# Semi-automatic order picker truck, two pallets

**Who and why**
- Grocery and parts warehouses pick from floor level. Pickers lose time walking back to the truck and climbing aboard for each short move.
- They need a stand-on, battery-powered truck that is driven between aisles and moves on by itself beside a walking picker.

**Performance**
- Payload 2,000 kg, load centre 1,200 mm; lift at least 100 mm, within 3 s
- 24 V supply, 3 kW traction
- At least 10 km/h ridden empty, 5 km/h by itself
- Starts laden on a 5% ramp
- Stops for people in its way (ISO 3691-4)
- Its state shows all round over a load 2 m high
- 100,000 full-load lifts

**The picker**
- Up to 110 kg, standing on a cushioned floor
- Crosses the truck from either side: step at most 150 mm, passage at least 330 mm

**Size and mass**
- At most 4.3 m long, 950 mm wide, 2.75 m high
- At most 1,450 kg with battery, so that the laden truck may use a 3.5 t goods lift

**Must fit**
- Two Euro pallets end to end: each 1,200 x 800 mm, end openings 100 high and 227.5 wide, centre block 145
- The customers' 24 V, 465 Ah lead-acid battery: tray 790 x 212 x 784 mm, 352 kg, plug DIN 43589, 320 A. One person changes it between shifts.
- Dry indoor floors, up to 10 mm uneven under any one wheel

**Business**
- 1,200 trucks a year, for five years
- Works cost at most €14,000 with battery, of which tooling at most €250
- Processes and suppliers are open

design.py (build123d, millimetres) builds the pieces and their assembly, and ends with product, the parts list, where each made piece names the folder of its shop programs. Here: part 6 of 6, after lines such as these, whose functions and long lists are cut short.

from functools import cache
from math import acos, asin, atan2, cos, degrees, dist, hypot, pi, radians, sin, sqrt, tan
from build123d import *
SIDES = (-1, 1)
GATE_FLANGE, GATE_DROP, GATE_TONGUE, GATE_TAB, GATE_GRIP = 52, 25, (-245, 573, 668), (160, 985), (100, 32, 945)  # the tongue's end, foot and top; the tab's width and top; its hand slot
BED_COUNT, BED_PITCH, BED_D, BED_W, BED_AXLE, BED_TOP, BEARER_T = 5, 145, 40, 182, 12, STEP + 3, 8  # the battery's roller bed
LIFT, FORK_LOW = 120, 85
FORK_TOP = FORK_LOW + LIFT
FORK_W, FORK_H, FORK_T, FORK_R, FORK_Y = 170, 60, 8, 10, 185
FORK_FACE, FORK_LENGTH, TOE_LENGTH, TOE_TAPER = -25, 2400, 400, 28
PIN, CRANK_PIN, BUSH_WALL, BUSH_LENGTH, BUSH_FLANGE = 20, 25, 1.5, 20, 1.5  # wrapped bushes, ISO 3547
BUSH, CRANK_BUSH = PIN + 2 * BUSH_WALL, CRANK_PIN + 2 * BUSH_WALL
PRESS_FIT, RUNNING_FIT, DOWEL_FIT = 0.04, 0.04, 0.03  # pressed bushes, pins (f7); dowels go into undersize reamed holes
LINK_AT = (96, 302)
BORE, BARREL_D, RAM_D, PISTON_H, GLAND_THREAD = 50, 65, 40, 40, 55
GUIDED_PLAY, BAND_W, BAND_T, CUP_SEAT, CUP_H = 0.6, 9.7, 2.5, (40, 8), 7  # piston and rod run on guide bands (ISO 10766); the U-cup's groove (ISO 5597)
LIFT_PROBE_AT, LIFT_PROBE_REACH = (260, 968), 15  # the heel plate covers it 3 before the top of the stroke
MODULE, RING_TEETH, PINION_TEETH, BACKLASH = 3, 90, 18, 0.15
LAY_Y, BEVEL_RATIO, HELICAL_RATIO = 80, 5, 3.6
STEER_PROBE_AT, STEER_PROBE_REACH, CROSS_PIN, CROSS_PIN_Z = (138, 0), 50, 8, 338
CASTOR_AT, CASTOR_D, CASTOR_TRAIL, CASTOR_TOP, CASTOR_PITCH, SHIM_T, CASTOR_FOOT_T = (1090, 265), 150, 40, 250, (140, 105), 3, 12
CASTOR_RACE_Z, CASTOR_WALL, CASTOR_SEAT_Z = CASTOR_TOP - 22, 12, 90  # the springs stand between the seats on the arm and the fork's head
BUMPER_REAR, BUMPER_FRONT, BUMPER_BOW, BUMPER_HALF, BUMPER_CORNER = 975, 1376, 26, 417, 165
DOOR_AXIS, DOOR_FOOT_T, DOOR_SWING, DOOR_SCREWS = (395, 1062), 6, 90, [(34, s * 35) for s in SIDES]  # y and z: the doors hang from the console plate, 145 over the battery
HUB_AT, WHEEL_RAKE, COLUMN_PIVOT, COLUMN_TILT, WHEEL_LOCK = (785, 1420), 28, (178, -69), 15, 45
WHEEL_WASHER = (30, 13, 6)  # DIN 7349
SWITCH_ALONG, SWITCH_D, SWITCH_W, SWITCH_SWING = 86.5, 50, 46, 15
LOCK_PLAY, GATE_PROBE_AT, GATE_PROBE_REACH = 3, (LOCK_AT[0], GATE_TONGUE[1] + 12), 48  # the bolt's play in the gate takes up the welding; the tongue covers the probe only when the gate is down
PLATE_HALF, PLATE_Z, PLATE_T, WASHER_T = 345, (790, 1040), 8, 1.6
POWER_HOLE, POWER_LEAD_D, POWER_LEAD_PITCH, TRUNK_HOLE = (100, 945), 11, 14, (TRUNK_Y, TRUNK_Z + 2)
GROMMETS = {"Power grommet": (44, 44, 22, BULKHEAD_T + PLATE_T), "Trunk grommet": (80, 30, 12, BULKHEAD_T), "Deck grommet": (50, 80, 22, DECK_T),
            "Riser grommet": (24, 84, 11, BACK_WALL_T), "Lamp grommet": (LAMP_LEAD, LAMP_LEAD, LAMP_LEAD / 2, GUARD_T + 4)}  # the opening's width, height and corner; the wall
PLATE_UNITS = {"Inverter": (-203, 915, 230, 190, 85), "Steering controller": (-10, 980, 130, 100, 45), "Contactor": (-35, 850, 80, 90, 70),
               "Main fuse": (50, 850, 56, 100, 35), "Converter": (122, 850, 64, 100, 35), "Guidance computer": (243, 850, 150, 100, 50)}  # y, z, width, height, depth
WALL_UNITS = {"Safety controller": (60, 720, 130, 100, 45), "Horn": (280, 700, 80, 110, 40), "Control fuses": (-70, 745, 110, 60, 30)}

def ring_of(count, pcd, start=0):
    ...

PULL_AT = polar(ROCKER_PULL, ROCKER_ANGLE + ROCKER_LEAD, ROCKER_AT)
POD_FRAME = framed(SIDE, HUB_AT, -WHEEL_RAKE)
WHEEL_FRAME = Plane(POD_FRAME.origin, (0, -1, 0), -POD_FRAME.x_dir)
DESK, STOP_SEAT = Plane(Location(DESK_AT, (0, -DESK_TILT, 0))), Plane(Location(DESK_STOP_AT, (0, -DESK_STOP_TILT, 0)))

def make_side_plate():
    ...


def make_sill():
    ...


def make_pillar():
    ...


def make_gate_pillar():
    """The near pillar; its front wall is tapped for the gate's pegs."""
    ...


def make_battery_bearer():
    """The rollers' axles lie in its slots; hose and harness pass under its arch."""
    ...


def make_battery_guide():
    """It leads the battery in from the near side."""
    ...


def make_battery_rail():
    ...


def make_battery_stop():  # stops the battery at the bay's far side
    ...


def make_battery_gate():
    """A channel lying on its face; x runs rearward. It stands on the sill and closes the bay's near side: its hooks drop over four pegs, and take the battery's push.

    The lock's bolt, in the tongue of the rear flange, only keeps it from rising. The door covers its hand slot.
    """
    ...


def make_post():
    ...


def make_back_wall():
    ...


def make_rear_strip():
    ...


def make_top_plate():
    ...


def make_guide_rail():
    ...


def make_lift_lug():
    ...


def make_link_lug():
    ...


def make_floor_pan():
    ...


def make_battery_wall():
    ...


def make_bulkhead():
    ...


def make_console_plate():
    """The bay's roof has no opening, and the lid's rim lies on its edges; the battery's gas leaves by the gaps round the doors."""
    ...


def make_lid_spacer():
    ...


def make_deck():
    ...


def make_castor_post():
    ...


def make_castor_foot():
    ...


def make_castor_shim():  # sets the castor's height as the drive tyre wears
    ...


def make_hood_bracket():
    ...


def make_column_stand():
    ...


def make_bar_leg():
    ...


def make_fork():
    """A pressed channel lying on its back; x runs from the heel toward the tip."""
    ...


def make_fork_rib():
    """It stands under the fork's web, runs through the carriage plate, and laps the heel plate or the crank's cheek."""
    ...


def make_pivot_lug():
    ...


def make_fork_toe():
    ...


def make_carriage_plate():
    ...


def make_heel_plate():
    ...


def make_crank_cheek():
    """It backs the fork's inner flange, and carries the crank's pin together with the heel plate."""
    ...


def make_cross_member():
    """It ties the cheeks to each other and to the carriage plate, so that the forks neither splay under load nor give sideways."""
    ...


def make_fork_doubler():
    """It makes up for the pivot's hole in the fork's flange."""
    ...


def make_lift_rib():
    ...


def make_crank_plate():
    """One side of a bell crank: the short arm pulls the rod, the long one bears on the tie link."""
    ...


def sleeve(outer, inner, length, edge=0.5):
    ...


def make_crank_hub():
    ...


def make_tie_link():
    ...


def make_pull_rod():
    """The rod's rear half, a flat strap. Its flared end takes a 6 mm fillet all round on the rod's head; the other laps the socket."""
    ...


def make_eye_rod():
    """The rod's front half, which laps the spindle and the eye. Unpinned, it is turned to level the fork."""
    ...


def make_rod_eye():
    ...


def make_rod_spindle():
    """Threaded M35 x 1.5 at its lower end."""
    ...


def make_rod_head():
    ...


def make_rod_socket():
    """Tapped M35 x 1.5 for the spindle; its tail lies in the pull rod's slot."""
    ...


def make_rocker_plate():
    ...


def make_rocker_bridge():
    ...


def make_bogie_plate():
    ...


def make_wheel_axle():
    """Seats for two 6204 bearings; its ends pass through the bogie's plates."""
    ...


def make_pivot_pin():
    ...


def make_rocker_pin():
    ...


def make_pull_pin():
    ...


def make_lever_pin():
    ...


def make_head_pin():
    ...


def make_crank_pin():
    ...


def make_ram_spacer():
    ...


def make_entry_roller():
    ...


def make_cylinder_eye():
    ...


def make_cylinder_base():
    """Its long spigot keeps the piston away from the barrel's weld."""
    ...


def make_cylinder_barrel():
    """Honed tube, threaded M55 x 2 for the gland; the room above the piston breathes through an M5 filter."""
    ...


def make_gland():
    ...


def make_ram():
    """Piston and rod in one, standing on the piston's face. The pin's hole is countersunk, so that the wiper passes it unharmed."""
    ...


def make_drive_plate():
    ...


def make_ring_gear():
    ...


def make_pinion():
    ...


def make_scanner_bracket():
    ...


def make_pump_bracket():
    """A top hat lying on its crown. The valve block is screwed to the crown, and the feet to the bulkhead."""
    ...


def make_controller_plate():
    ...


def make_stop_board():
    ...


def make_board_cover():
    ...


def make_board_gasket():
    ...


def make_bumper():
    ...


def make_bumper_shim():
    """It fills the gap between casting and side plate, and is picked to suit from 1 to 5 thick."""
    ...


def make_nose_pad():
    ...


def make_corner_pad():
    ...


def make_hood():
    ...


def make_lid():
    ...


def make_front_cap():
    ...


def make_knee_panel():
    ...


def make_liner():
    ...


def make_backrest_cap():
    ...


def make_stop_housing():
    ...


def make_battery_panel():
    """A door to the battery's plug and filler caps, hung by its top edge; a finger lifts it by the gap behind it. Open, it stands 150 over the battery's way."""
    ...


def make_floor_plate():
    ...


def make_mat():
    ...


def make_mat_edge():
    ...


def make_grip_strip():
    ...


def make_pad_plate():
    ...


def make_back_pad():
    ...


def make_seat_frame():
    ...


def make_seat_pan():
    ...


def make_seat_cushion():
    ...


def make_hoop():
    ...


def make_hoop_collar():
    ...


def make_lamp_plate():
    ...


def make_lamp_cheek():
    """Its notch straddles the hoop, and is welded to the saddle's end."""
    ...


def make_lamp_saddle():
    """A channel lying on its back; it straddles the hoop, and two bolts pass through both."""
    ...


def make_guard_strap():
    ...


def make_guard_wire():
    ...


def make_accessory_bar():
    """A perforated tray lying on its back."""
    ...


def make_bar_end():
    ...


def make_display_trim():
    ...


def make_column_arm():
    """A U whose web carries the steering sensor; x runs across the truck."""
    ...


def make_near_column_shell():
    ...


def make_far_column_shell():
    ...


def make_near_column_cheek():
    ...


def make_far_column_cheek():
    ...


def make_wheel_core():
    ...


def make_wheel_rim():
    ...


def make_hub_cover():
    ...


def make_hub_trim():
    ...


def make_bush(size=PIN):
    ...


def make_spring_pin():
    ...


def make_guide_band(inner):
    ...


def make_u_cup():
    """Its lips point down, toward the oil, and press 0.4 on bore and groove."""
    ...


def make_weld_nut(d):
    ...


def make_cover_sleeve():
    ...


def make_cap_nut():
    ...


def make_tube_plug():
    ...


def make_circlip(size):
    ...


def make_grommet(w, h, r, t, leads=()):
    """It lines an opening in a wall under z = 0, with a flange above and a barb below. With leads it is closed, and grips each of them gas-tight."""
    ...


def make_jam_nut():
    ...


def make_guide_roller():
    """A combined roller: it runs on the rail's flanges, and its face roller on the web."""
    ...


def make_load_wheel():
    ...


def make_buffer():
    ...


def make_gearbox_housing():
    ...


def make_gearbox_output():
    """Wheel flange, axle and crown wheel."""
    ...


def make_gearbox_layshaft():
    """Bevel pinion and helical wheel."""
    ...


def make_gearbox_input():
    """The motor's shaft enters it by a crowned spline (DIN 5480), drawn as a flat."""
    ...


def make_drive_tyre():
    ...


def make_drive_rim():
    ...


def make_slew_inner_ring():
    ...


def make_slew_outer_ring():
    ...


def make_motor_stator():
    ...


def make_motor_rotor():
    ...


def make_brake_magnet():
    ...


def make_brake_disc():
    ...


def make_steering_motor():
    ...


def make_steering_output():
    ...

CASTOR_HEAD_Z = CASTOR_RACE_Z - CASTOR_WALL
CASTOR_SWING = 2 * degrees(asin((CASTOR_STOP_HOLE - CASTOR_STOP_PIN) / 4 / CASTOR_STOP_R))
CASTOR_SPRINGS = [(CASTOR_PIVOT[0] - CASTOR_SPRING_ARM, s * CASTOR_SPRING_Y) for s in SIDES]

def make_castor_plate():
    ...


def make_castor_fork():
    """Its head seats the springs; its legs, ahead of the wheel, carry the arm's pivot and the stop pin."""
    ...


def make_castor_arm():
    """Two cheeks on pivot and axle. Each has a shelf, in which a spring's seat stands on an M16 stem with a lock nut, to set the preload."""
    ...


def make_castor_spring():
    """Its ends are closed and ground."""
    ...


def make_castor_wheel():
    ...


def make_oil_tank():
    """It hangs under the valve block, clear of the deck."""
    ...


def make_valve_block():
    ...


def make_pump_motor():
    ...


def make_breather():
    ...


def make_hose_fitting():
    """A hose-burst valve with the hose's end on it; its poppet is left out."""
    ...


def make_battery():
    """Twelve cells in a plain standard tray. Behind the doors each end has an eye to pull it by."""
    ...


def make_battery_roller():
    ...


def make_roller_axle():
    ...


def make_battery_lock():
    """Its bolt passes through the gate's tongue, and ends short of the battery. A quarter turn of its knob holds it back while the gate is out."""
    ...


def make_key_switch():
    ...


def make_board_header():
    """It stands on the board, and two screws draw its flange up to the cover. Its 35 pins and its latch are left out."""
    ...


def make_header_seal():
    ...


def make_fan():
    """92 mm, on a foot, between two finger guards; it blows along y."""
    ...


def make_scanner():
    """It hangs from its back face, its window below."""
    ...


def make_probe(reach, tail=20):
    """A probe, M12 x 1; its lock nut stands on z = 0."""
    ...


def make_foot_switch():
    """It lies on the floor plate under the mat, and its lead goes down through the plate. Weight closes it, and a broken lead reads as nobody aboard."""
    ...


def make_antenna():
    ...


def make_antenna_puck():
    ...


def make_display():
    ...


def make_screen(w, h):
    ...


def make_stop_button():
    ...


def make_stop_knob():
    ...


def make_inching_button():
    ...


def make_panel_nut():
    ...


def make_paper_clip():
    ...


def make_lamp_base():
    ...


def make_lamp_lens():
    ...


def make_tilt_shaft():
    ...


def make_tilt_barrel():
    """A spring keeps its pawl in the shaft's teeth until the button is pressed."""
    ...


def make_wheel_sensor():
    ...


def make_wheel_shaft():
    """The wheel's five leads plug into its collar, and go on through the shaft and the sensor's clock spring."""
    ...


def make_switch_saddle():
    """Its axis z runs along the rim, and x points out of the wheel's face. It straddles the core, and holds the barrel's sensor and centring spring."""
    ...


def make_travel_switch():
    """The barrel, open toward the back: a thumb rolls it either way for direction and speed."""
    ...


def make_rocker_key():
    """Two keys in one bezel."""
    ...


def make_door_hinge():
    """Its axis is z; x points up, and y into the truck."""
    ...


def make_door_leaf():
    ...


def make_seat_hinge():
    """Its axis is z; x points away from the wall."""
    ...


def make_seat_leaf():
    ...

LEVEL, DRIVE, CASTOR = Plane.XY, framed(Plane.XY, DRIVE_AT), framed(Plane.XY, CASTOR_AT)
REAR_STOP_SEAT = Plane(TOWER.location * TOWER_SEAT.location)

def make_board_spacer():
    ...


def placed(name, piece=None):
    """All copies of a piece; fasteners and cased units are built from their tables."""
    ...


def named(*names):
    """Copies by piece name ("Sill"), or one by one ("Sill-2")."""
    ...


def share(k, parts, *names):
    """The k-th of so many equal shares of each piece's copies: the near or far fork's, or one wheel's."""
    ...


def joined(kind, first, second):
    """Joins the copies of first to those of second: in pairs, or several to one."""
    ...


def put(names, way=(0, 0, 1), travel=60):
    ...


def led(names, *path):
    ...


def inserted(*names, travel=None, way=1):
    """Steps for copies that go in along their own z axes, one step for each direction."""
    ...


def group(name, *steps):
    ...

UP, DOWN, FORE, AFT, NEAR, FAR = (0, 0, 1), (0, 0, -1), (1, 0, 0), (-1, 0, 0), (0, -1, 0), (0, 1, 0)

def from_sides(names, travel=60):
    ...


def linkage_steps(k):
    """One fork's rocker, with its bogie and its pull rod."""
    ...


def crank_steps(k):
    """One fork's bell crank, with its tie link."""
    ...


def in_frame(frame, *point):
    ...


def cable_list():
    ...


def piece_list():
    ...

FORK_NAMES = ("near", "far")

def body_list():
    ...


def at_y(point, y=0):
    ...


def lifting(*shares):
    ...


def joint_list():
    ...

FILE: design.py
def join_list():
    pillars = ["Gate pillar", "Pillar"]
    welds = [("Sill", "Floor pan"), ("Side plate", "Sill"), ("Back wall", "Side plate"), ("Back wall", "Floor pan"), ("Bulkhead", "Side plate"), ("Bulkhead", "Sill"), ("Rear strip", "Side plate"), ("Guide rail", "Back wall"),
             ("Lift lug", "Back wall"), ("Link lug", "Back wall"), ("Battery guide", "Battery wall"), ("Guide rail", "Top plate"), ("Console plate", "Side plate"), ("Top plate", "Back wall"), ("Top plate", "Side plate"), ("Post", "Top plate"), ("Battery bearer", "Sill"), (pillars, "Sill"), ("Battery wall", pillars), ("Deck", "Bulkhead"),
             ("Deck", "Side plate"), ("Castor post", "Deck"), ("Castor foot", "Castor post"), ("Hood bracket", "Side plate"), ("Console plate", pillars), ("Console plate", "Bulkhead"),
             ("Lid spacer", "Console plate"), ("Column stand", "Console plate"), ("Bar leg", "Console plate"), ("Fork", "Carriage plate"), ("Fork toe", "Fork"), ("Heel plate", "Carriage plate"), ("Lift rib", "Carriage plate"),
             ("Fork doubler", "Fork"), ("Crank cheek", "Carriage plate"), ("Crank plate", "Crank hub"), ("Door leaf", "Battery panel"), ("Rod head", "Pull rod"), ("Rod socket", "Pull rod"), ("Rocker plate", "Rocker bridge"),
             ("Cross member", "Crank cheek"), ("Cross member", "Carriage plate"), ("Rod spindle", "Eye rod"), ("Rod eye", "Eye rod"),
             ("Fork rib", "Fork"), ("Fork rib", "Carriage plate"), (["Fork rib-1", "Fork rib-4"], "Heel plate"), (["Fork rib-2", "Fork rib-3"], "Crank cheek"), ("Pivot lug", "Fork"),
             ("Battery bearer", "Floor pan"), ("Battery rail", "Bulkhead"), ("Battery stop", "Side plate-2"), ("Bumper nut", "Side plate"), ("Bumper screw nut", "Side plate"),
             ("Cylinder eye", "Cylinder base"), ("Cylinder barrel", "Cylinder base"), ("Hoop collar", "Hoop"), ("Lamp cheek", "Lamp saddle"), ("Lamp cheek", "Lamp plate"), ("Guard wire", "Guard strap"), ("Seat frame", "Seat pan")]  # MAG fillet and butt welds
    presses = [("Hub bush", "Crank hub"), ("Eye bush", "Crank plate"), ("Link bush", "Tie link"), ("Foot bush", "Cylinder eye"), ("Rod bush", "Rocker plate"), ("Pivot bush", "Rocker plate"),
               ("Bogie bush", "Rocker plate"), ("Entry pin", "Fork toe"), ("Pivot spring pin", "Pivot pin"), ("Pivot spring pin", ["Pivot lug-2", "Pivot lug-4"]), ("Rod spring pin", "Pull pin"), ("Rod spring pin", "Rod head"),
               ("Bogie spring pin", "Rocker pin"), ("Bogie spring pin", "Bogie plate"), ("Axle spring pin", "Wheel axle"),
               ("Bearing outer ring", "Load wheel"), ("Bearing inner ring", "Wheel axle"), ("Wiper", "Gland"), ("Cross pin", "Pinion"), ("Tilt dowel", "Column stand"), ("Cap nut", "Backrest cap"), ("Tube plug", "Seat frame")]
    glued = [("Grip strip", "Sill"), ("Back pad", "Pad plate"), ("Seat cushion", "Seat pan"), ("Display trim", "Display"), ("Hub trim", "Hub cover"), ("Rocker key", "Hub cover"), ("Foot switch", "Floor plate")]
    others = [("snap", "Circlip", ["Lever pin", "Head pin"]), ("overmould", "Wheel rim", "Wheel core"), ("snap", ["Piston seal", "Piston guide"], "Ram"), ("snap", "Rod guide", "Gland"), ("snap", "Crank circlip", "Crank pin"), ("rests", "Mat", "Floor plate"),
              ("rests", "Roller axle", "Battery bearer-1"), ("rests", "Roller axle", "Battery bearer-2"), ("rests", "Battery gate", ["Sill-1", "Side plate-1"]), ("solder", "Board header", "Stop board"),
              ("snap", "Power grommet", "Controller plate"), ("snap", "Trunk grommet", "Bulkhead"), ("snap", "Deck grommet", "Deck"), ("snap", "Riser grommet", "Back wall"), ("snap", "Lamp grommet", "Hoop")]
    return [join for kind, a, b in [(kind, *pair) for kind, pairs in (("weld", welds), ("press", presses), ("glue", glued)) for pair in pairs] + others for join in joined(kind, a, b)]

def order_list():
    wheel_way, desk_way = tuple(WHEEL_FRAME.z_dir), tuple(DESK.z_dir)
    chassis = (put("Floor pan") + from_sides("Sill") + put("Battery bearer") + put("Back wall", UP, 120) + put("Lift lug", AFT) + put("Link lug", AFT) + put("Guide rail", AFT) + put("Bulkhead", FORE) + put(["Gate pillar", "Pillar"]) + put("Battery wall", AFT) + put("Battery guide", FORE)
               + put("Battery rail", AFT) + from_sides("Side plate") + inserted("Bumper nut", "Bumper screw nut", travel=15) + put("Battery stop", FAR) + put("Rear strip", AFT) + put("Top plate", UP, 150) + put("Post") + group("castor mount", put("Deck"), put("Castor post", DOWN), put("Castor foot", DOWN)) + put("@castor mount", FORE, 300)
               + put("Hood bracket", FORE) + put("Console plate") + put("Lid spacer") + put("Column stand") + put("Bar leg")
               + inserted("Gate peg") + inserted("Trunk grommet", "Deck grommet", "Riser grommet", travel=25))
    backrest = (inserted("Lift probe") + put("Liner", FORE) + inserted("Liner sleeve", "Liner screw", travel=60)
                + group("seat", put("Seat pan"), put("Seat frame", FORE), inserted("Tube plug"), put(["Seat hinge", "Seat leaf"], AFT), inserted("Leaf screw"), put("Seat cushion", FORE)) + put("@seat", FORE, 100) + inserted("Seat screw")
                + put("Backrest module", AFT) + inserted("Module screw"))
    cylinder = (group("ram", put("Ram"), put("Piston seal", DOWN, 20), put("Piston guide", UP, 240))
                + group("gland", put("Gland"), put("Rod guide", DOWN, 40), put("Wiper", UP, 20))
                + group("cylinder", put("Cylinder base"), put("Cylinder eye", DOWN), put("Cylinder barrel"), inserted("Foot bush", "Breather"), put("@ram", UP, 80), put("@gland", UP, 220))
                + put("@cylinder", UP, 700) + led("Lever pin-7", (0, 70, 0), (-45, 0, 0), (0, -70, 0), (-125, 0, 0)) + led("Circlip-7", (0, -10, 0), (-170, 0, 0))
                + put("Ram spacer", UP, 80) + inserted("Head pin", travel=115) + inserted("Circlip-8", travel=15) + inserted("Hose fitting"))
    fork = (linkage_steps(0) + linkage_steps(1) + crank_steps(0) + crank_steps(1)
            + group("fork frame", put("Carriage plate"), put("Fork", AFT), put("Fork toe", AFT), put("Fork doubler", DOWN), put("Heel plate", FORE), put("Crank cheek", FORE), put("Cross member", FORE, 180), put("Fork rib", DOWN), put("Pivot lug", DOWN), put("Lift rib", FORE),
                    put("Entry roller", DOWN), from_sides("Entry pin", 150), put("@crank 1", FORE, 200), put("@crank 2", FORE, 200), put("Crank pin-1", FAR, 178), put("Crank pin-2", NEAR, 178),
                    inserted("Crank circlip", travel=15), put("@rocker 1", DOWN, 150), put("@rocker 2", DOWN, 150), from_sides("Pivot pin", 190), put("Pivot spring pin"),
                    inserted("Lever pin-2", "Lever pin-5", travel=75), inserted("Circlip-2", "Circlip-5", travel=15), inserted("Guide roller", travel=60), inserted("Roller nut"))
            + put("@fork frame", DOWN, 1200) + [step for k, s in zip((3, 6), SIDES) for step in led(f"Lever pin-{k}", (0, -s * 72, 0), (0, 0, 110), (0, s * 72, 0), (-170, 0, 0))]
            + [step for k, s in zip((3, 6), SIDES) for step in led(f"Circlip-{k}", (0, s * 8, 0), (-60, 0, 0), (0, 0, 80), (-110, 0, 0))])
    drive = (group("drive head", put("Drive plate"), put(["Steering motor", "Steering output"], UP, 90), inserted("Steering screw"), put("Pinion", DOWN), inserted("Cross pin"))
             + group("drive unit", put(["Gearbox housing", "Gearbox output", "Gearbox layshaft", "Gearbox input"]), put(["Drive rim", "Drive tyre"], NEAR, 120), inserted("Wheel bolt"), put("Ring gear"),
                     put(["Slew inner ring", "Slew outer ring"]), inserted("Ring screw"), put("@drive head", UP, 80),
                     inserted("Slew screw"), put(["Motor stator", "Motor rotor"], UP, 100), inserted("Motor screw"), put(["Brake magnet", "Brake disc"]), inserted("Brake screw"), inserted("Steering probe", travel=70))
             + put("@drive unit", FORE, 400) + inserted("Drive bolt"))
    nose = (put("Castor shim", DOWN) + put(["Castor plate", "Castor fork", "Castor arm", "Castor spring", "Castor wheel"], DOWN, CASTOR_TOP) + inserted("Castor screw", travel=CASTOR_TOP + 10)
            + put(list(WALL_UNITS), FORE, 300) + led("Fan", (20, 0, 0), (0, 150, 0), (280, 0, 0)) + inserted("Wall screw", travel=300) + drive
            + group("power unit", put(["Oil tank", "Valve block", "Pump motor"]), put("Pump bracket", AFT), inserted("Pump screw")) + put("@power unit", FORE, 300) + inserted("Pump bracket screw", travel=300)
            + group("scanner", put("Scanner bracket"), put("Scanner", FORE), inserted("Scanner screw")) + put("@scanner", FORE, 120) + inserted("Bracket screw"))
    controls = (group("board", put("Stop board"), put(["Board header", "Header seal"], FORE))
                + group("controls", put("Controller plate"), put(list(PLATE_UNITS), FORE), inserted("Unit screw", "Board spacer"), put("@board", FORE), inserted("Board screw"), put("Board gasket", FORE), put("Board cover", FORE),
                        inserted("Board cover sleeve", "Board cover screw", "Header screw")) + put("@controls", FORE, 300)
                + inserted("Plate washer", "Plate screw", "Power grommet") + led("Battery plug", (-60, 0, 0), (0, 0, -300)) + led("Plug screw", (-70, 0, 0), (0, 0, -300), (0, 300, 0)))
    platform = (put("Floor buffer") + inserted("Buffer screw") + group("floor", put("Floor plate"), put("Mat edge"), inserted("Edge screw")) + put("@floor", UP, 100)
                + inserted("Floor screw") + put("Foot switch") + put("Mat") + put("Grip strip") + inserted("Tie plug"))
    top = (group("rear stop", put("Stop housing"), put(["Stop button-2", "Stop knob-2"], tuple(REAR_STOP_SEAT.z_dir)), led("Panel nut-2", tuple(-35 * REAR_STOP_SEAT.z_dir), (0, 0, -90)))
           + group("cap", put("Backrest cap"), inserted("Cap nut", travel=10), inserted("Inching button", travel=40), inserted(*named("Panel nut")[2:], travel=22), inserted("Button screw"), put("Antenna-3"), inserted("Antenna screw"),
                   put("@rear stop"), inserted("Housing screw"), inserted("Housing nut", travel=15))
           + put("@cap", UP, 530) + inserted("Cap screw")
           + group("pad", put("Pad plate"), put("Back pad", FORE)) + put("@pad", FORE) + inserted("Pad screw", travel=220)
           + group("guard", put("Guard strap"), put("Guard wire", DOWN, 20), put("Antenna puck"), inserted("Puck nut", travel=15))
           + group("lamp", put("Lamp saddle"), from_sides("Lamp cheek"), put("Lamp plate"), put(["Lamp base", "Clear lens", "Green lens"]), inserted("Lamp screw"), put("@guard", UP, 290), inserted("Guard screw"), inserted("Guard nut", travel=15))
           + group("hoop", put("Hoop"), put("Hoop collar", DOWN, 110), put("@lamp"), inserted("Lamp bolt", "Lamp nut"), inserted("Lamp grommet", travel=25))
           + put("@hoop", UP, 120) + inserted("Hoop screw", "Hoop nut"))
    column = (group("wheel", put("Wheel core"), [{"put": ["Wheel rim-1"], "in_place": "poured"}], *(put(share(k, 2, "Switch saddle", "Travel switch"), wheel_way) for k in range(2)), inserted("Saddle screw"),
                    put(["Wheel sensor", "Wheel shaft"], tuple(-WHEEL_FRAME.z_dir)), inserted("Wheel washer", "Wheel nut"),
                    put("Hub cover", wheel_way), inserted("Hub screw"), put(["Hub trim", "Rocker key"], wheel_way))
              + group("column", put("Column arm"), put("@wheel", wheel_way), inserted("Sensor screw"), put(["Tilt shaft", "Tilt barrel"], tuple(POD_FRAME.x_dir), 80), inserted("Arm screw"),
                      put("Near column shell", NEAR, 90), put("Far column shell", FAR, 90), inserted("Shell screw"))
              + put("@column", UP, 150) + inserted("Tilt dowel", "Tilt screw") + put("Near column cheek", NEAR) + put("Far column cheek", FAR) + inserted("Cheek screw"))
    doors = [step for n, way in ((1, NEAR), (2, FAR)) for step in group(f"door {n}", put(f"Battery panel-{n}"), put([f"Door hinge-{n}", f"Door leaf-{n}"], tuple(-v for v in way))) + put(f"@door {n}", way, 80)]
    console = (group("lid", put("Lid"), put(["Display", "Screen", "Mode screen"], desk_way), inserted("Display screw"), put("Display trim", desk_way), put(["Stop button-1", "Stop knob-1"], tuple(STOP_SEAT.z_dir)),
                       inserted("Panel nut-1", travel=35), inserted("Key switch", "Key nut", travel=45), put("Paper clip"), inserted("Clip screw")) + put("@lid", UP, 230) + led("Lid screw", (0, 0, -330), (14, 0, 0), (0, -800, 0)) + column
               + put("Front cap", FORE, 220) + inserted("Front cap screw")
               + group("bar", put("Accessory bar"), from_sides("Bar end"), inserted("Bar screw", "Bar nut")) + put("@bar", UP, 150) + inserted("Antenna-1", "Antenna-2") + inserted("Leg screw"))
    bed = [step for k in range(BED_COUNT) for step in put(share(k, BED_COUNT, "Battery roller", "Roller axle"))]
    closing = (bed + put("Battery", NEAR, 820) + led("Battery gate", (0, 0, GATE_DROP), (0, -200, 0)) + inserted("Battery lock", "Gate probe", travel=80) + inserted("Lock screw") + doors + inserted("Door screw")
               + put("Knee panel", AFT) + inserted("Knee sleeve", "Knee screw", travel=60)
               + group("bumper", put("Bumper"), inserted("Nose pad", "Corner pad", "Nose pad screw", "Corner pad screw")) + put("@bumper", FORE, 450) + put("Bumper shim", DOWN, 480) + inserted("Bumper screw", "Bumper bolt")
               + put("Hood", FORE, 250) + inserted("Hood sleeve", "Hood screw", travel=160))
    return chassis + backrest + fork + cylinder + nose + platform + top + console + controls + closing


if __name__ == "__main__":
    assembly = Compound(children=[
        *placed("Side plate", make_side_plate()),  # Side plate
        *placed("Sill", make_sill()),  # Sill
        *placed("Pillar", make_pillar()),  # Pillar
        *placed("Gate pillar", make_gate_pillar()),  # Gate pillar
        *placed("Battery bearer", make_battery_bearer()),  # Battery bearer
        *placed("Battery rail", make_battery_rail()),  # Battery rail
        *placed("Battery stop", make_battery_stop()),  # Battery stop
        *placed("Battery gate", make_battery_gate()),  # Battery gate
        *placed("Gate peg"),  # Gate peg
        *placed("Gate probe", make_probe(GATE_PROBE_REACH)),  # Gate probe
        *placed("Battery roller", make_battery_roller()),  # Battery roller
        *placed("Roller axle", make_roller_axle()),  # Roller axle
        *placed("Post", make_post()),  # Post
        *placed("Back wall", make_back_wall()),  # Back wall
        *placed("Rear strip", make_rear_strip()),  # Rear strip
        *placed("Top plate", make_top_plate()),  # Top plate
        *placed("Guide rail", make_guide_rail()),  # Guide rail
        *placed("Lift lug", make_lift_lug()),  # Lift lug
        *placed("Link lug", make_link_lug()),  # Link lug
        *placed("Battery guide", make_battery_guide()),  # Battery guide
        *placed("Floor pan", make_floor_pan()),  # Floor pan
        *placed("Battery wall", make_battery_wall()),  # Battery wall
        *placed("Bulkhead", make_bulkhead()),  # Bulkhead
        *placed("Console plate", make_console_plate()),  # Console plate
        *placed("Lid spacer", make_lid_spacer()),  # Lid spacer
        *placed("Deck", make_deck()),  # Deck
        *placed("Castor post", make_castor_post()),  # Castor post
        *placed("Castor foot", make_castor_foot()),  # Castor foot
        *placed("Castor shim", make_castor_shim()),  # Castor shim
        *placed("Hood bracket", make_hood_bracket()),  # Hood bracket
        *placed("Column stand", make_column_stand()),  # Column stand
        *placed("Bar leg", make_bar_leg()),  # Bar leg
        *placed("Fork", make_fork()),  # Fork
        *placed("Fork toe", make_fork_toe()),  # Fork toe
        *placed("Carriage plate", make_carriage_plate()),  # Carriage plate
        *placed("Heel plate", make_heel_plate()),  # Heel plate
        *placed("Lift rib", make_lift_rib()),  # Lift rib
        *placed("Guide roller", make_guide_roller()),  # Guide roller
        *placed("Roller nut"),  # Roller nut
        *placed("Crank cheek", make_crank_cheek()),  # Crank cheek
        *placed("Cross member", make_cross_member()),  # Cross member
        *placed("Fork doubler", make_fork_doubler()),  # Fork doubler
        *placed("Fork rib", make_fork_rib()),  # Fork rib
        *placed("Pivot lug", make_pivot_lug()),  # Pivot lug
        *placed("Crank hub", make_crank_hub()),  # Crank hub
        *placed("Crank plate", make_crank_plate()),  # Crank plate
        *placed("Hub bush", make_bush(CRANK_PIN)),  # Hub bush
        *placed("Eye bush", sleeve(BUSH + PRESS_FIT, PIN + 0.02, BUSH_LENGTH, 0)),  # Eye bush
        *placed("Crank pin", make_crank_pin()),  # Crank pin
        *placed("Crank circlip", make_circlip(CRANK_PIN)),  # Crank circlip
        *placed("Tie link", make_tie_link()),  # Tie link
        *placed("Link bush", make_bush()),  # Link bush
        *placed("Foot bush", make_bush()),  # Foot bush
        *placed("Lever pin", make_lever_pin()),  # Lever pin
        *placed("Head pin", make_head_pin()),  # Head pin
        *placed("Circlip", make_circlip(PIN)),  # Circlip
        *placed("Ram spacer", make_ram_spacer()),  # Ram spacer
        *placed("Rod head", make_rod_head()),  # Rod head
        *placed("Pull rod", make_pull_rod()),  # Pull rod
        *placed("Rod socket", make_rod_socket()),  # Rod socket
        *placed("Jam nut", make_jam_nut()),  # Jam nut
        *placed("Rod spindle", make_rod_spindle()),  # Rod spindle
        *placed("Eye rod", make_eye_rod()),  # Eye rod
        *placed("Rod eye", make_rod_eye()),  # Rod eye
        *placed("Rod bush", make_bush()),  # Rod bush
        *placed("Rocker plate", make_rocker_plate()),  # Rocker plate
        *placed("Rocker bridge", make_rocker_bridge()),  # Rocker bridge
        *placed("Pivot bush", make_bush()),  # Pivot bush
        *placed("Bogie bush", make_bush()),  # Bogie bush
        *placed("Pivot pin", make_pivot_pin()),  # Pivot pin
        *placed("Rocker pin", make_rocker_pin()),  # Rocker pin
        *placed("Pull pin", make_pull_pin()),  # Pull pin
        *placed("Pivot spring pin", make_spring_pin()),  # Pivot spring pin
        *placed("Bogie spring pin", make_spring_pin()),  # Bogie spring pin
        *placed("Axle spring pin", make_spring_pin()),  # Axle spring pin
        *placed("Rod spring pin", make_spring_pin()),  # Rod spring pin
        *placed("Bogie plate", make_bogie_plate()),  # Bogie plate
        *placed("Wheel axle", make_wheel_axle()),  # Wheel axle
        *placed("Load wheel", make_load_wheel()),  # Load wheel
        *placed("Bearing inner ring", sleeve(28.6, 20, 14, 0)),  # Bearing inner ring
        *placed("Bearing outer ring", sleeve(47, 28.7, 14, 0)),  # Bearing outer ring
        *placed("Axle shim", sleeve(28, 20.1, 2, 0)),  # Axle shim
        *placed("Entry roller", make_entry_roller()),  # Entry roller
        *placed("Entry pin"),  # Entry pin
        *placed("Cylinder eye", make_cylinder_eye()),  # Cylinder eye
        *placed("Cylinder base", make_cylinder_base()),  # Cylinder base
        *placed("Cylinder barrel", make_cylinder_barrel()),  # Cylinder barrel
        *placed("Gland", make_gland()),  # Gland
        *placed("Ram", make_ram()),  # Ram
        *placed("Piston seal", make_u_cup()),  # Piston seal
        *placed("Piston guide", make_guide_band(BORE - 2 * BAND_T)),  # Piston guide
        *placed("Rod guide", make_guide_band(RAM_D + RUNNING_FIT)),  # Rod guide
        *placed("Wiper", sleeve(48.08, RAM_D, 5, 0)),  # Wiper
        *placed("Breather", make_breather()),  # Breather
        *placed("Hose fitting", make_hose_fitting()),  # Hose fitting
        *placed("Drive plate", make_drive_plate()),  # Drive plate
        *placed("Ring gear", make_ring_gear()),  # Ring gear
        *placed("Pinion", make_pinion()),  # Pinion
        *placed("Cross pin"),  # Cross pin
        *placed("Steering motor", make_steering_motor()),  # Steering motor
        *placed("Steering output", make_steering_output()),  # Steering output
        *placed("Gearbox housing", make_gearbox_housing()),  # Gearbox housing
        *placed("Gearbox input", make_gearbox_input()),  # Gearbox input
        *placed("Slew inner ring", make_slew_inner_ring()),  # Slew inner ring
        *placed("Slew outer ring", make_slew_outer_ring()),  # Slew outer ring
        *placed("Motor stator", make_motor_stator()),  # Motor stator
        *placed("Motor rotor", make_motor_rotor()),  # Motor rotor
        *placed("Brake magnet", make_brake_magnet()),  # Brake magnet
        *placed("Brake disc", make_brake_disc()),  # Brake disc
        *placed("Gearbox layshaft", make_gearbox_layshaft()),  # Gearbox layshaft
        *placed("Gearbox output", make_gearbox_output()),  # Gearbox output
        *placed("Drive tyre", make_drive_tyre()),  # Drive tyre
        *placed("Drive rim", make_drive_rim()),  # Drive rim
        *placed("Wheel bolt"),  # Wheel bolt
        *placed("Ring screw"),  # Ring screw
        *placed("Slew screw"),  # Slew screw
        *placed("Motor screw"),  # Motor screw
        *placed("Brake screw"),  # Brake screw
        *placed("Steering screw"),  # Steering screw
        *placed("Drive bolt"),  # Drive bolt
        *placed("Steering probe", make_probe(STEER_PROBE_REACH)),  # Steering probe
        *placed("Lift probe", make_probe(LIFT_PROBE_REACH)),  # Lift probe
        *placed("Castor plate", make_castor_plate()),  # Castor plate
        *placed("Castor fork", make_castor_fork()),  # Castor fork
        *placed("Castor arm", make_castor_arm()),  # Castor arm
        *placed("Castor spring", make_castor_spring()),  # Castor spring
        *placed("Castor wheel", make_castor_wheel()),  # Castor wheel
        *placed("Castor screw"),  # Castor screw
        *placed("Oil tank", make_oil_tank()),  # Oil tank
        *placed("Valve block", make_valve_block()),  # Valve block
        *placed("Pump motor", make_pump_motor()),  # Pump motor
        *placed("Pump screw"),  # Pump screw
        *placed("Pump bracket", make_pump_bracket()),  # Pump bracket
        *placed("Pump bracket screw"),  # Pump bracket screw
        *placed("Scanner bracket", make_scanner_bracket()),  # Scanner bracket
        *placed("Scanner", make_scanner()),  # Scanner
        *placed("Scanner screw"),  # Scanner screw
        *placed("Bracket screw"),  # Bracket screw
        *placed("Controller plate", make_controller_plate()),  # Controller plate
        *placed("Plate washer", sleeve(12, 6.4, WASHER_T, 0)),  # Plate washer
        *placed("Plate screw"),  # Plate screw
        *placed("Inverter"),  # Inverter
        *placed("Steering controller"),  # Steering controller
        *placed("Contactor"),  # Contactor
        *placed("Main fuse"),  # Main fuse
        *placed("Converter"),  # Converter
        *placed("Guidance computer"),  # Guidance computer
        *placed("Safety controller"),  # Safety controller
        *placed("Control fuses"),  # Control fuses
        *placed("Horn"),  # Horn
        *placed("Battery plug"),  # Battery plug
        *placed("Backrest module"),  # Backrest module
        *placed("Fan", make_fan()),  # Fan
        *placed("Unit screw"),  # Unit screw
        *placed("Wall screw"),  # Wall screw
        *placed("Plug screw"),  # Plug screw
        *placed("Module screw"),  # Module screw
        *placed("Stop board", make_stop_board()),  # Stop board
        *placed("Board spacer", make_board_spacer()),  # Board spacer
        *placed("Board screw"),  # Board screw
        *placed("Board header", make_board_header()),  # Board header
        *placed("Header seal", make_header_seal()),  # Header seal
        *placed("Header screw"),  # Header screw
        *placed("Board cover", make_board_cover()),  # Board cover
        *placed("Board gasket", make_board_gasket()),  # Board gasket
        *placed("Board cover sleeve", make_cover_sleeve()),  # Board cover sleeve
        *placed("Board cover screw"),  # Board cover screw
        *placed("Battery", make_battery()),  # Battery
        *placed("Battery lock", make_battery_lock()),  # Battery lock
        *placed("Key switch", make_key_switch()),  # Key switch
        *placed("Key nut", make_panel_nut()),  # Key nut
        *placed("Lock screw"),  # Lock screw
        *placed("Battery panel", make_battery_panel()),  # Battery panel
        *placed("Door hinge", make_door_hinge()),  # Door hinge
        *placed("Door leaf", make_door_leaf()),  # Door leaf
        *placed("Door screw"),  # Door screw
        *placed("Power grommet", make_grommet(*GROMMETS["Power grommet"], ring_of(2, POWER_LEAD_PITCH, 90))),  # Power grommet
        *placed("Trunk grommet", make_grommet(*GROMMETS["Trunk grommet"])),  # Trunk grommet
        *placed("Deck grommet", make_grommet(*GROMMETS["Deck grommet"])),  # Deck grommet
        *placed("Riser grommet", make_grommet(*GROMMETS["Riser grommet"])),  # Riser grommet
        *placed("Bumper", make_bumper()),  # Bumper
        *placed("Hood", make_hood()),  # Hood
        *placed("Lid", make_lid()),  # Lid
        *placed("Front cap", make_front_cap()),  # Front cap
        *placed("Backrest cap", make_backrest_cap()),  # Backrest cap
        *placed("Back pad", make_back_pad()),  # Back pad
        *placed("Hoop", make_hoop()),  # Hoop
        *placed("Bumper bolt"),  # Bumper bolt
        *placed("Bumper nut", make_weld_nut(12)),  # Bumper nut
        *placed("Bumper screw"),  # Bumper screw
        *placed("Bumper screw nut", make_weld_nut(8)),  # Bumper screw nut
        *placed("Bumper shim", make_bumper_shim()),  # Bumper shim
        *placed("Nose pad", make_nose_pad()),  # Nose pad
        *placed("Corner pad", make_corner_pad()),  # Corner pad
        *placed("Nose pad screw"),  # Nose pad screw
        *placed("Corner pad screw"),  # Corner pad screw
        *placed("Hood sleeve", make_cover_sleeve()),  # Hood sleeve
        *placed("Hood screw"),  # Hood screw
        *placed("Lid screw"),  # Lid screw
        *placed("Front cap screw"),  # Front cap screw
        *placed("Display", make_display()),  # Display
        *placed("Display trim", make_display_trim()),  # Display trim
        *placed("Screen", make_screen(54, 68)),  # Screen
        *placed("Mode screen", make_screen(70, 38)),  # Mode screen
        *placed("Display screw"),  # Display screw
        *placed("Stop button", make_stop_button()),  # Stop button
        *placed("Stop knob", make_stop_knob()),  # Stop knob
        *placed("Stop housing", make_stop_housing()),  # Stop housing
        *placed("Housing screw"),  # Housing screw
        *placed("Housing nut"),  # Housing nut
        *placed("Button screw"),  # Button screw
        *placed("Inching button", make_inching_button()),  # Inching button
        *placed("Panel nut", make_panel_nut()),  # Panel nut
        *placed("Paper clip", make_paper_clip()),  # Paper clip
        *placed("Clip screw"),  # Clip screw
        *placed("Knee panel", make_knee_panel()),  # Knee panel
        *placed("Knee sleeve", make_cover_sleeve()),  # Knee sleeve
        *placed("Knee screw"),  # Knee screw
        *placed("Liner", make_liner()),  # Liner
        *placed("Liner sleeve", make_cover_sleeve()),  # Liner sleeve
        *placed("Liner screw"),  # Liner screw
        *placed("Cap nut", make_cap_nut()),  # Cap nut
        *placed("Cap screw"),  # Cap screw
        *placed("Tie plug"),  # Tie plug
        *placed("Floor buffer", make_buffer()),  # Floor buffer
        *placed("Buffer screw"),  # Buffer screw
        *placed("Floor plate", make_floor_plate()),  # Floor plate
        *placed("Floor screw"),  # Floor screw
        *placed("Mat", make_mat()),  # Mat
        *placed("Mat edge", make_mat_edge()),  # Mat edge
        *placed("Edge screw"),  # Edge screw
        *placed("Grip strip", make_grip_strip()),  # Grip strip
        *placed("Foot switch", make_foot_switch()),  # Foot switch
        *placed("Pad plate", make_pad_plate()),  # Pad plate
        *placed("Pad screw"),  # Pad screw
        *placed("Seat hinge", make_seat_hinge()),  # Seat hinge
        *placed("Seat leaf", make_seat_leaf()),  # Seat leaf
        *placed("Seat pan", make_seat_pan()),  # Seat pan
        *placed("Seat frame", make_seat_frame()),  # Seat frame
        *placed("Tube plug", make_tube_plug()),  # Tube plug
        *placed("Seat cushion", make_seat_cushion()),  # Seat cushion
        *placed("Leaf screw"),  # Leaf screw
        *placed("Seat screw"),  # Seat screw
        *placed("Hoop collar", make_hoop_collar()),  # Hoop collar
        *placed("Hoop screw"),  # Hoop screw
        *placed("Hoop nut"),  # Hoop nut
        *placed("Lamp plate", make_lamp_plate()),  # Lamp plate
        *placed("Lamp cheek", make_lamp_cheek()),  # Lamp cheek
        *placed("Lamp saddle", make_lamp_saddle()),  # Lamp saddle
        *placed("Lamp grommet", make_grommet(*GROMMETS["Lamp grommet"])),  # Lamp grommet
        *placed("Lamp bolt"),  # Lamp bolt
        *placed("Lamp nut"),  # Lamp nut
        *placed("Lamp base", make_lamp_base()),  # Lamp base
        *placed("Clear lens", make_lamp_lens()),  # Clear lens
        *placed("Green lens", make_lamp_lens()),  # Green lens
        *placed("Lamp screw"),  # Lamp screw
        *placed("Guard strap", make_guard_strap()),  # Guard strap
        *placed("Guard wire", make_guard_wire()),  # Guard wire
        *placed("Guard screw"),  # Guard screw
        *placed("Guard nut"),  # Guard nut
        *placed("Puck nut"),  # Puck nut
        *placed("Bar nut"),  # Bar nut
        *placed("Antenna puck", make_antenna_puck()),  # Antenna puck
        *placed("Accessory bar", make_accessory_bar()),  # Accessory bar
        *placed("Bar end", make_bar_end()),  # Bar end
        *placed("Bar screw"),  # Bar screw
        *placed("Leg screw"),  # Leg screw
        *placed("Antenna", make_antenna()),  # Antenna
        *placed("Antenna screw"),  # Antenna screw
        *placed("Tilt shaft", make_tilt_shaft()),  # Tilt shaft
        *placed("Tilt barrel", make_tilt_barrel()),  # Tilt barrel
        *placed("Tilt screw"),  # Tilt screw
        *placed("Tilt dowel"),  # Tilt dowel
        *placed("Column arm", make_column_arm()),  # Column arm
        *placed("Arm screw"),  # Arm screw
        *placed("Near column shell", make_near_column_shell()),  # Near column shell
        *placed("Far column shell", make_far_column_shell()),  # Far column shell
        *placed("Shell screw"),  # Shell screw
        *placed("Near column cheek", make_near_column_cheek()),  # Near column cheek
        *placed("Far column cheek", make_far_column_cheek()),  # Far column cheek
        *placed("Cheek screw"),  # Cheek screw
        *placed("Wheel sensor", make_wheel_sensor()),  # Wheel sensor
        *placed("Wheel shaft", make_wheel_shaft()),  # Wheel shaft
        *placed("Wheel rim", make_wheel_rim()),  # Wheel rim
        *placed("Sensor screw"),  # Sensor screw
        *placed("Wheel core", make_wheel_core()),  # Wheel core
        *placed("Wheel washer", sleeve(*WHEEL_WASHER, 0)),  # Wheel washer
        *placed("Wheel nut"),  # Wheel nut
        *placed("Hub cover", make_hub_cover()),  # Hub cover
        *placed("Hub screw"),  # Hub screw
        *placed("Hub trim", make_hub_trim()),  # Hub trim
        *placed("Rocker key", make_rocker_key()),  # Rocker key
        *placed("Travel switch", make_travel_switch()),  # Travel switch
        *placed("Switch saddle", make_switch_saddle()),  # Switch saddle
        *placed("Saddle screw"),  # Saddle screw
    ])

    product = {
        "name": "Semi-automatic low-level order picker",
        "yearly": 1200,  # trucks of this body, which share their moulds and patterns
        "pieces": piece_list(),
        "bodies": body_list(),
        "joins": join_list(),
        "joints": joint_list(),

        "stops": [{"joint": "lift", "at": 0, "between": ["Ram-1", "Gland-1"]}, {"joint": "lift", "at": -LIFT, "between": ["Ram-1", "Cylinder base-1"]},
                  *({"joint": joint, "at": at, "between": pair} for joint, ends, pair in (("wheel height", (0, COLUMN_TILT), ["Tilt shaft-1", "Tilt barrel-1"]), ("seat", (0, 90), ["Seat hinge-1", "Seat leaf-1"]),
                                                                                          *((f"{fork} door", (0, DOOR_SWING), share(k, 2, "Door hinge", "Door leaf")) for k, fork in enumerate(FORK_NAMES)),
                                                                                          *((f"travel switch {k + 1}", (-SWITCH_SWING, SWITCH_SWING), share(k, 2, "Switch saddle", "Travel switch")) for k in range(2)),
                                                                                          ("castor arm", (-CASTOR_SWING, CASTOR_SWING), ["Castor fork-1", "Castor arm-1"]),
                                                                                          ("hand wheel", (-WHEEL_LOCK, WHEEL_LOCK), ["Wheel sensor-1", "Wheel shaft-1"])) for at in ends)],
        "springs": [{"copy": copy, "from": ["castor arm", in_frame(CASTOR, *at, CASTOR_SEAT_Z)], "to": ["castor fork", in_frame(CASTOR, *at, CASTOR_HEAD_Z)]} for copy, at in zip(named("Castor spring"), CASTOR_SPRINGS)],
        "loops": [{"between": pair, "at": at_y(at, s * FORK_Y), "axis": NEAR} for fork, s in zip(FORK_NAMES, SIDES) for pair, at in (([f"{fork} tie link", "chassis"], LINK_AT), ([f"{fork} rod", f"{fork} rocker"], PULL_AT))],
        "couples": [{"follows": "pinion", "drive": "steer", "ratio": -RING_TEETH / PINION_TEETH, "between": ["Pinion-1", "Ring gear-1"]},
                    {"follows": "layshaft", "drive": "drive", "ratio": BEVEL_RATIO, "between": ["Gearbox layshaft-1", "Gearbox output-1"], "unit": True},
                    {"follows": "rotor", "drive": "layshaft", "ratio": -HELICAL_RATIO, "between": ["Gearbox input-1", "Gearbox layshaft-1"], "unit": True}],
        # Traction: 3 kW at 2,400 rpm through 18:1, 30 Nm at the inverter's 350 A, 4,500 rpm at 12 km/h. Steering: 400 W at 3,000 rpm through 200:1. Lift: bore 50 at 15 and 17 MPa, 7 L/min.
        "drives": [{"joint": "drive", "by": ["Motor stator-1", "Motor rotor-1"], "rated": 200, "peak": 500, "speed": 1500, "brake": True, "with": "steer"},
                   {"joint": "steer", "by": ["Steering motor-1", "Steering output-1"], "rated": 200, "peak": 400, "speed": 90},
                   {"joint": "lift", "by": ["Cylinder barrel-1", "Ram-1"], "rated": 29000, "peak": 33000, "speed": 59}],
        "tools": [{"on": f"Fork-{k + 1}", "at": (FORK_FACE - FORK_LENGTH / 2, s * FORK_Y, FORK_TOP), "payload_kg": 1000} for k, s in enumerate(SIDES)],
        "rolls": {"along": FORE, "wheels": [["drive", "Drive tyre-1"], ["castor wheel", "Castor wheel-1"], *([f"load wheel {k}", f"Load wheel-{k}"] for k in range(1, 5))], "driven_by": "drive"},
        # Rails. Battery 24 V, 320 A plug, 250 A fuse. Behind the 350 A contactor: inverter 350 A (traction motor U, V, W, 35 mm2, and its sensors) and pump stage 270 A (pump motor, 35 mm2).
        # Ahead of the contactor, behind a 40 A fuse: the steering controller (steering motor, its encoder, the ring gear's probe), so that the truck steers until it stands.
        # Keyed, 24 V, behind a 10 A fuse and the key switch: the logic of the inverter, which precharges its capacitors before the contactor closes, and of the steering controller; the stop board, whose
        # outputs drive brake (1.7 A), contactor (0.6 A), lowering valve (0.8 A), horn (1.5 A) and fan (0.2 A), and whose inputs read lift pressure and, in series, the gate's probe and the lock's switch; and the converter.
        # Converter, 24 V, 4 A: guidance computer (display, front antennas), safety controller (scanner, floor mat, both stop buttons; the rear one's two channels pass straight through the backrest module)
        # and backrest module (inching buttons, lift probe, seat sensor, lamp, rear antennas).
        # The rider's demands go by wire, each in two channels: the hand wheel's sensor straight to the steering controller, the travel switches (through the clock spring, with the keys) straight to the
        # inverter, and both to the safety controller, which compares them with wheel angle and speed. The guidance computer has no part in this; its own demands count only while the mat is empty, and up to 6 km/h.
        # CAN runs in one line, in and out of each unit by latched plugs: stop board, guidance computer, steering controller, inverter, safety controller, backrest module; the two ends carry its resistors.
        # By CAN the inverter learns lift probe, steering angle and oil pressure. It passes 6 km/h only with the forks raised, keeps within 1 m/s2 sideways in bends, and counts laden lifts up to their limit.
        # Both poles are wired, and the chassis carries no current. The battery's bay holds only its plug; key switch and console lie outside its closed roof.
        # The safety controller also has wires of its own for speed, steering angle and the two drives' enables, and picks the scanner's fields by speed and angle. The warning field and a load slow
        # the truck; the protective field, or a rider who leaves the mat, stops it on the motor's ramp with the steering alive, and it may go on when the way is clear.
        # A stop button, or a ramp that isn't kept, drops the board's two force-guided relays, which open the contactor and apply the brake; the steering's enable goes once the truck stands.
        # The relays' break contacts and the contactor's mirror contact are read back before each start. The board also reads back the low sides of brake, contactor and valve; if one stays low, the relays drop.
        # Leads that are neither battery, motor nor fuse wires have several cores. All are sleeved and tied to the frame every 150; sleeves, ties and plug shells are left out
        "cables": cable_list(),
        "order": order_list(),
        "show": [*lifting(0.2, 0.45, 0.7, 1, 0.7, 0.45, 0.2, 0), {"move": {"travel switch 1": SWITCH_SWING, "travel switch 2": SWITCH_SWING}, "seconds": 0.2}, {"move": {"drive": 360}, "seconds": 1.8},
                 {"move": {"travel switch 1": 0, "travel switch 2": 0}, "seconds": 0.2}, {"move": {"steer": 60, "hand wheel": 30}, "seconds": 0.8}, {"move": {"steer": -60, "hand wheel": -30}, "seconds": 1.3},
                 {"move": {"steer": 0, "hand wheel": 0}, "seconds": 0.7}],
        "carries": [{"on": ["Fork-1", "Fork-2"], "newtons": 19620}, {"on": ["Floor plate-1"], "newtons": 1200}],
        "spec": {"grams": 1150000, "size": [3850, 2 * BUMPER_HALF, 2485], "volts": 24, "watts": 3000,  # the mass is an estimate, with the battery
                 "loads": [{"in": "Cylinder barrel-1", "bar": 170}]},
    }
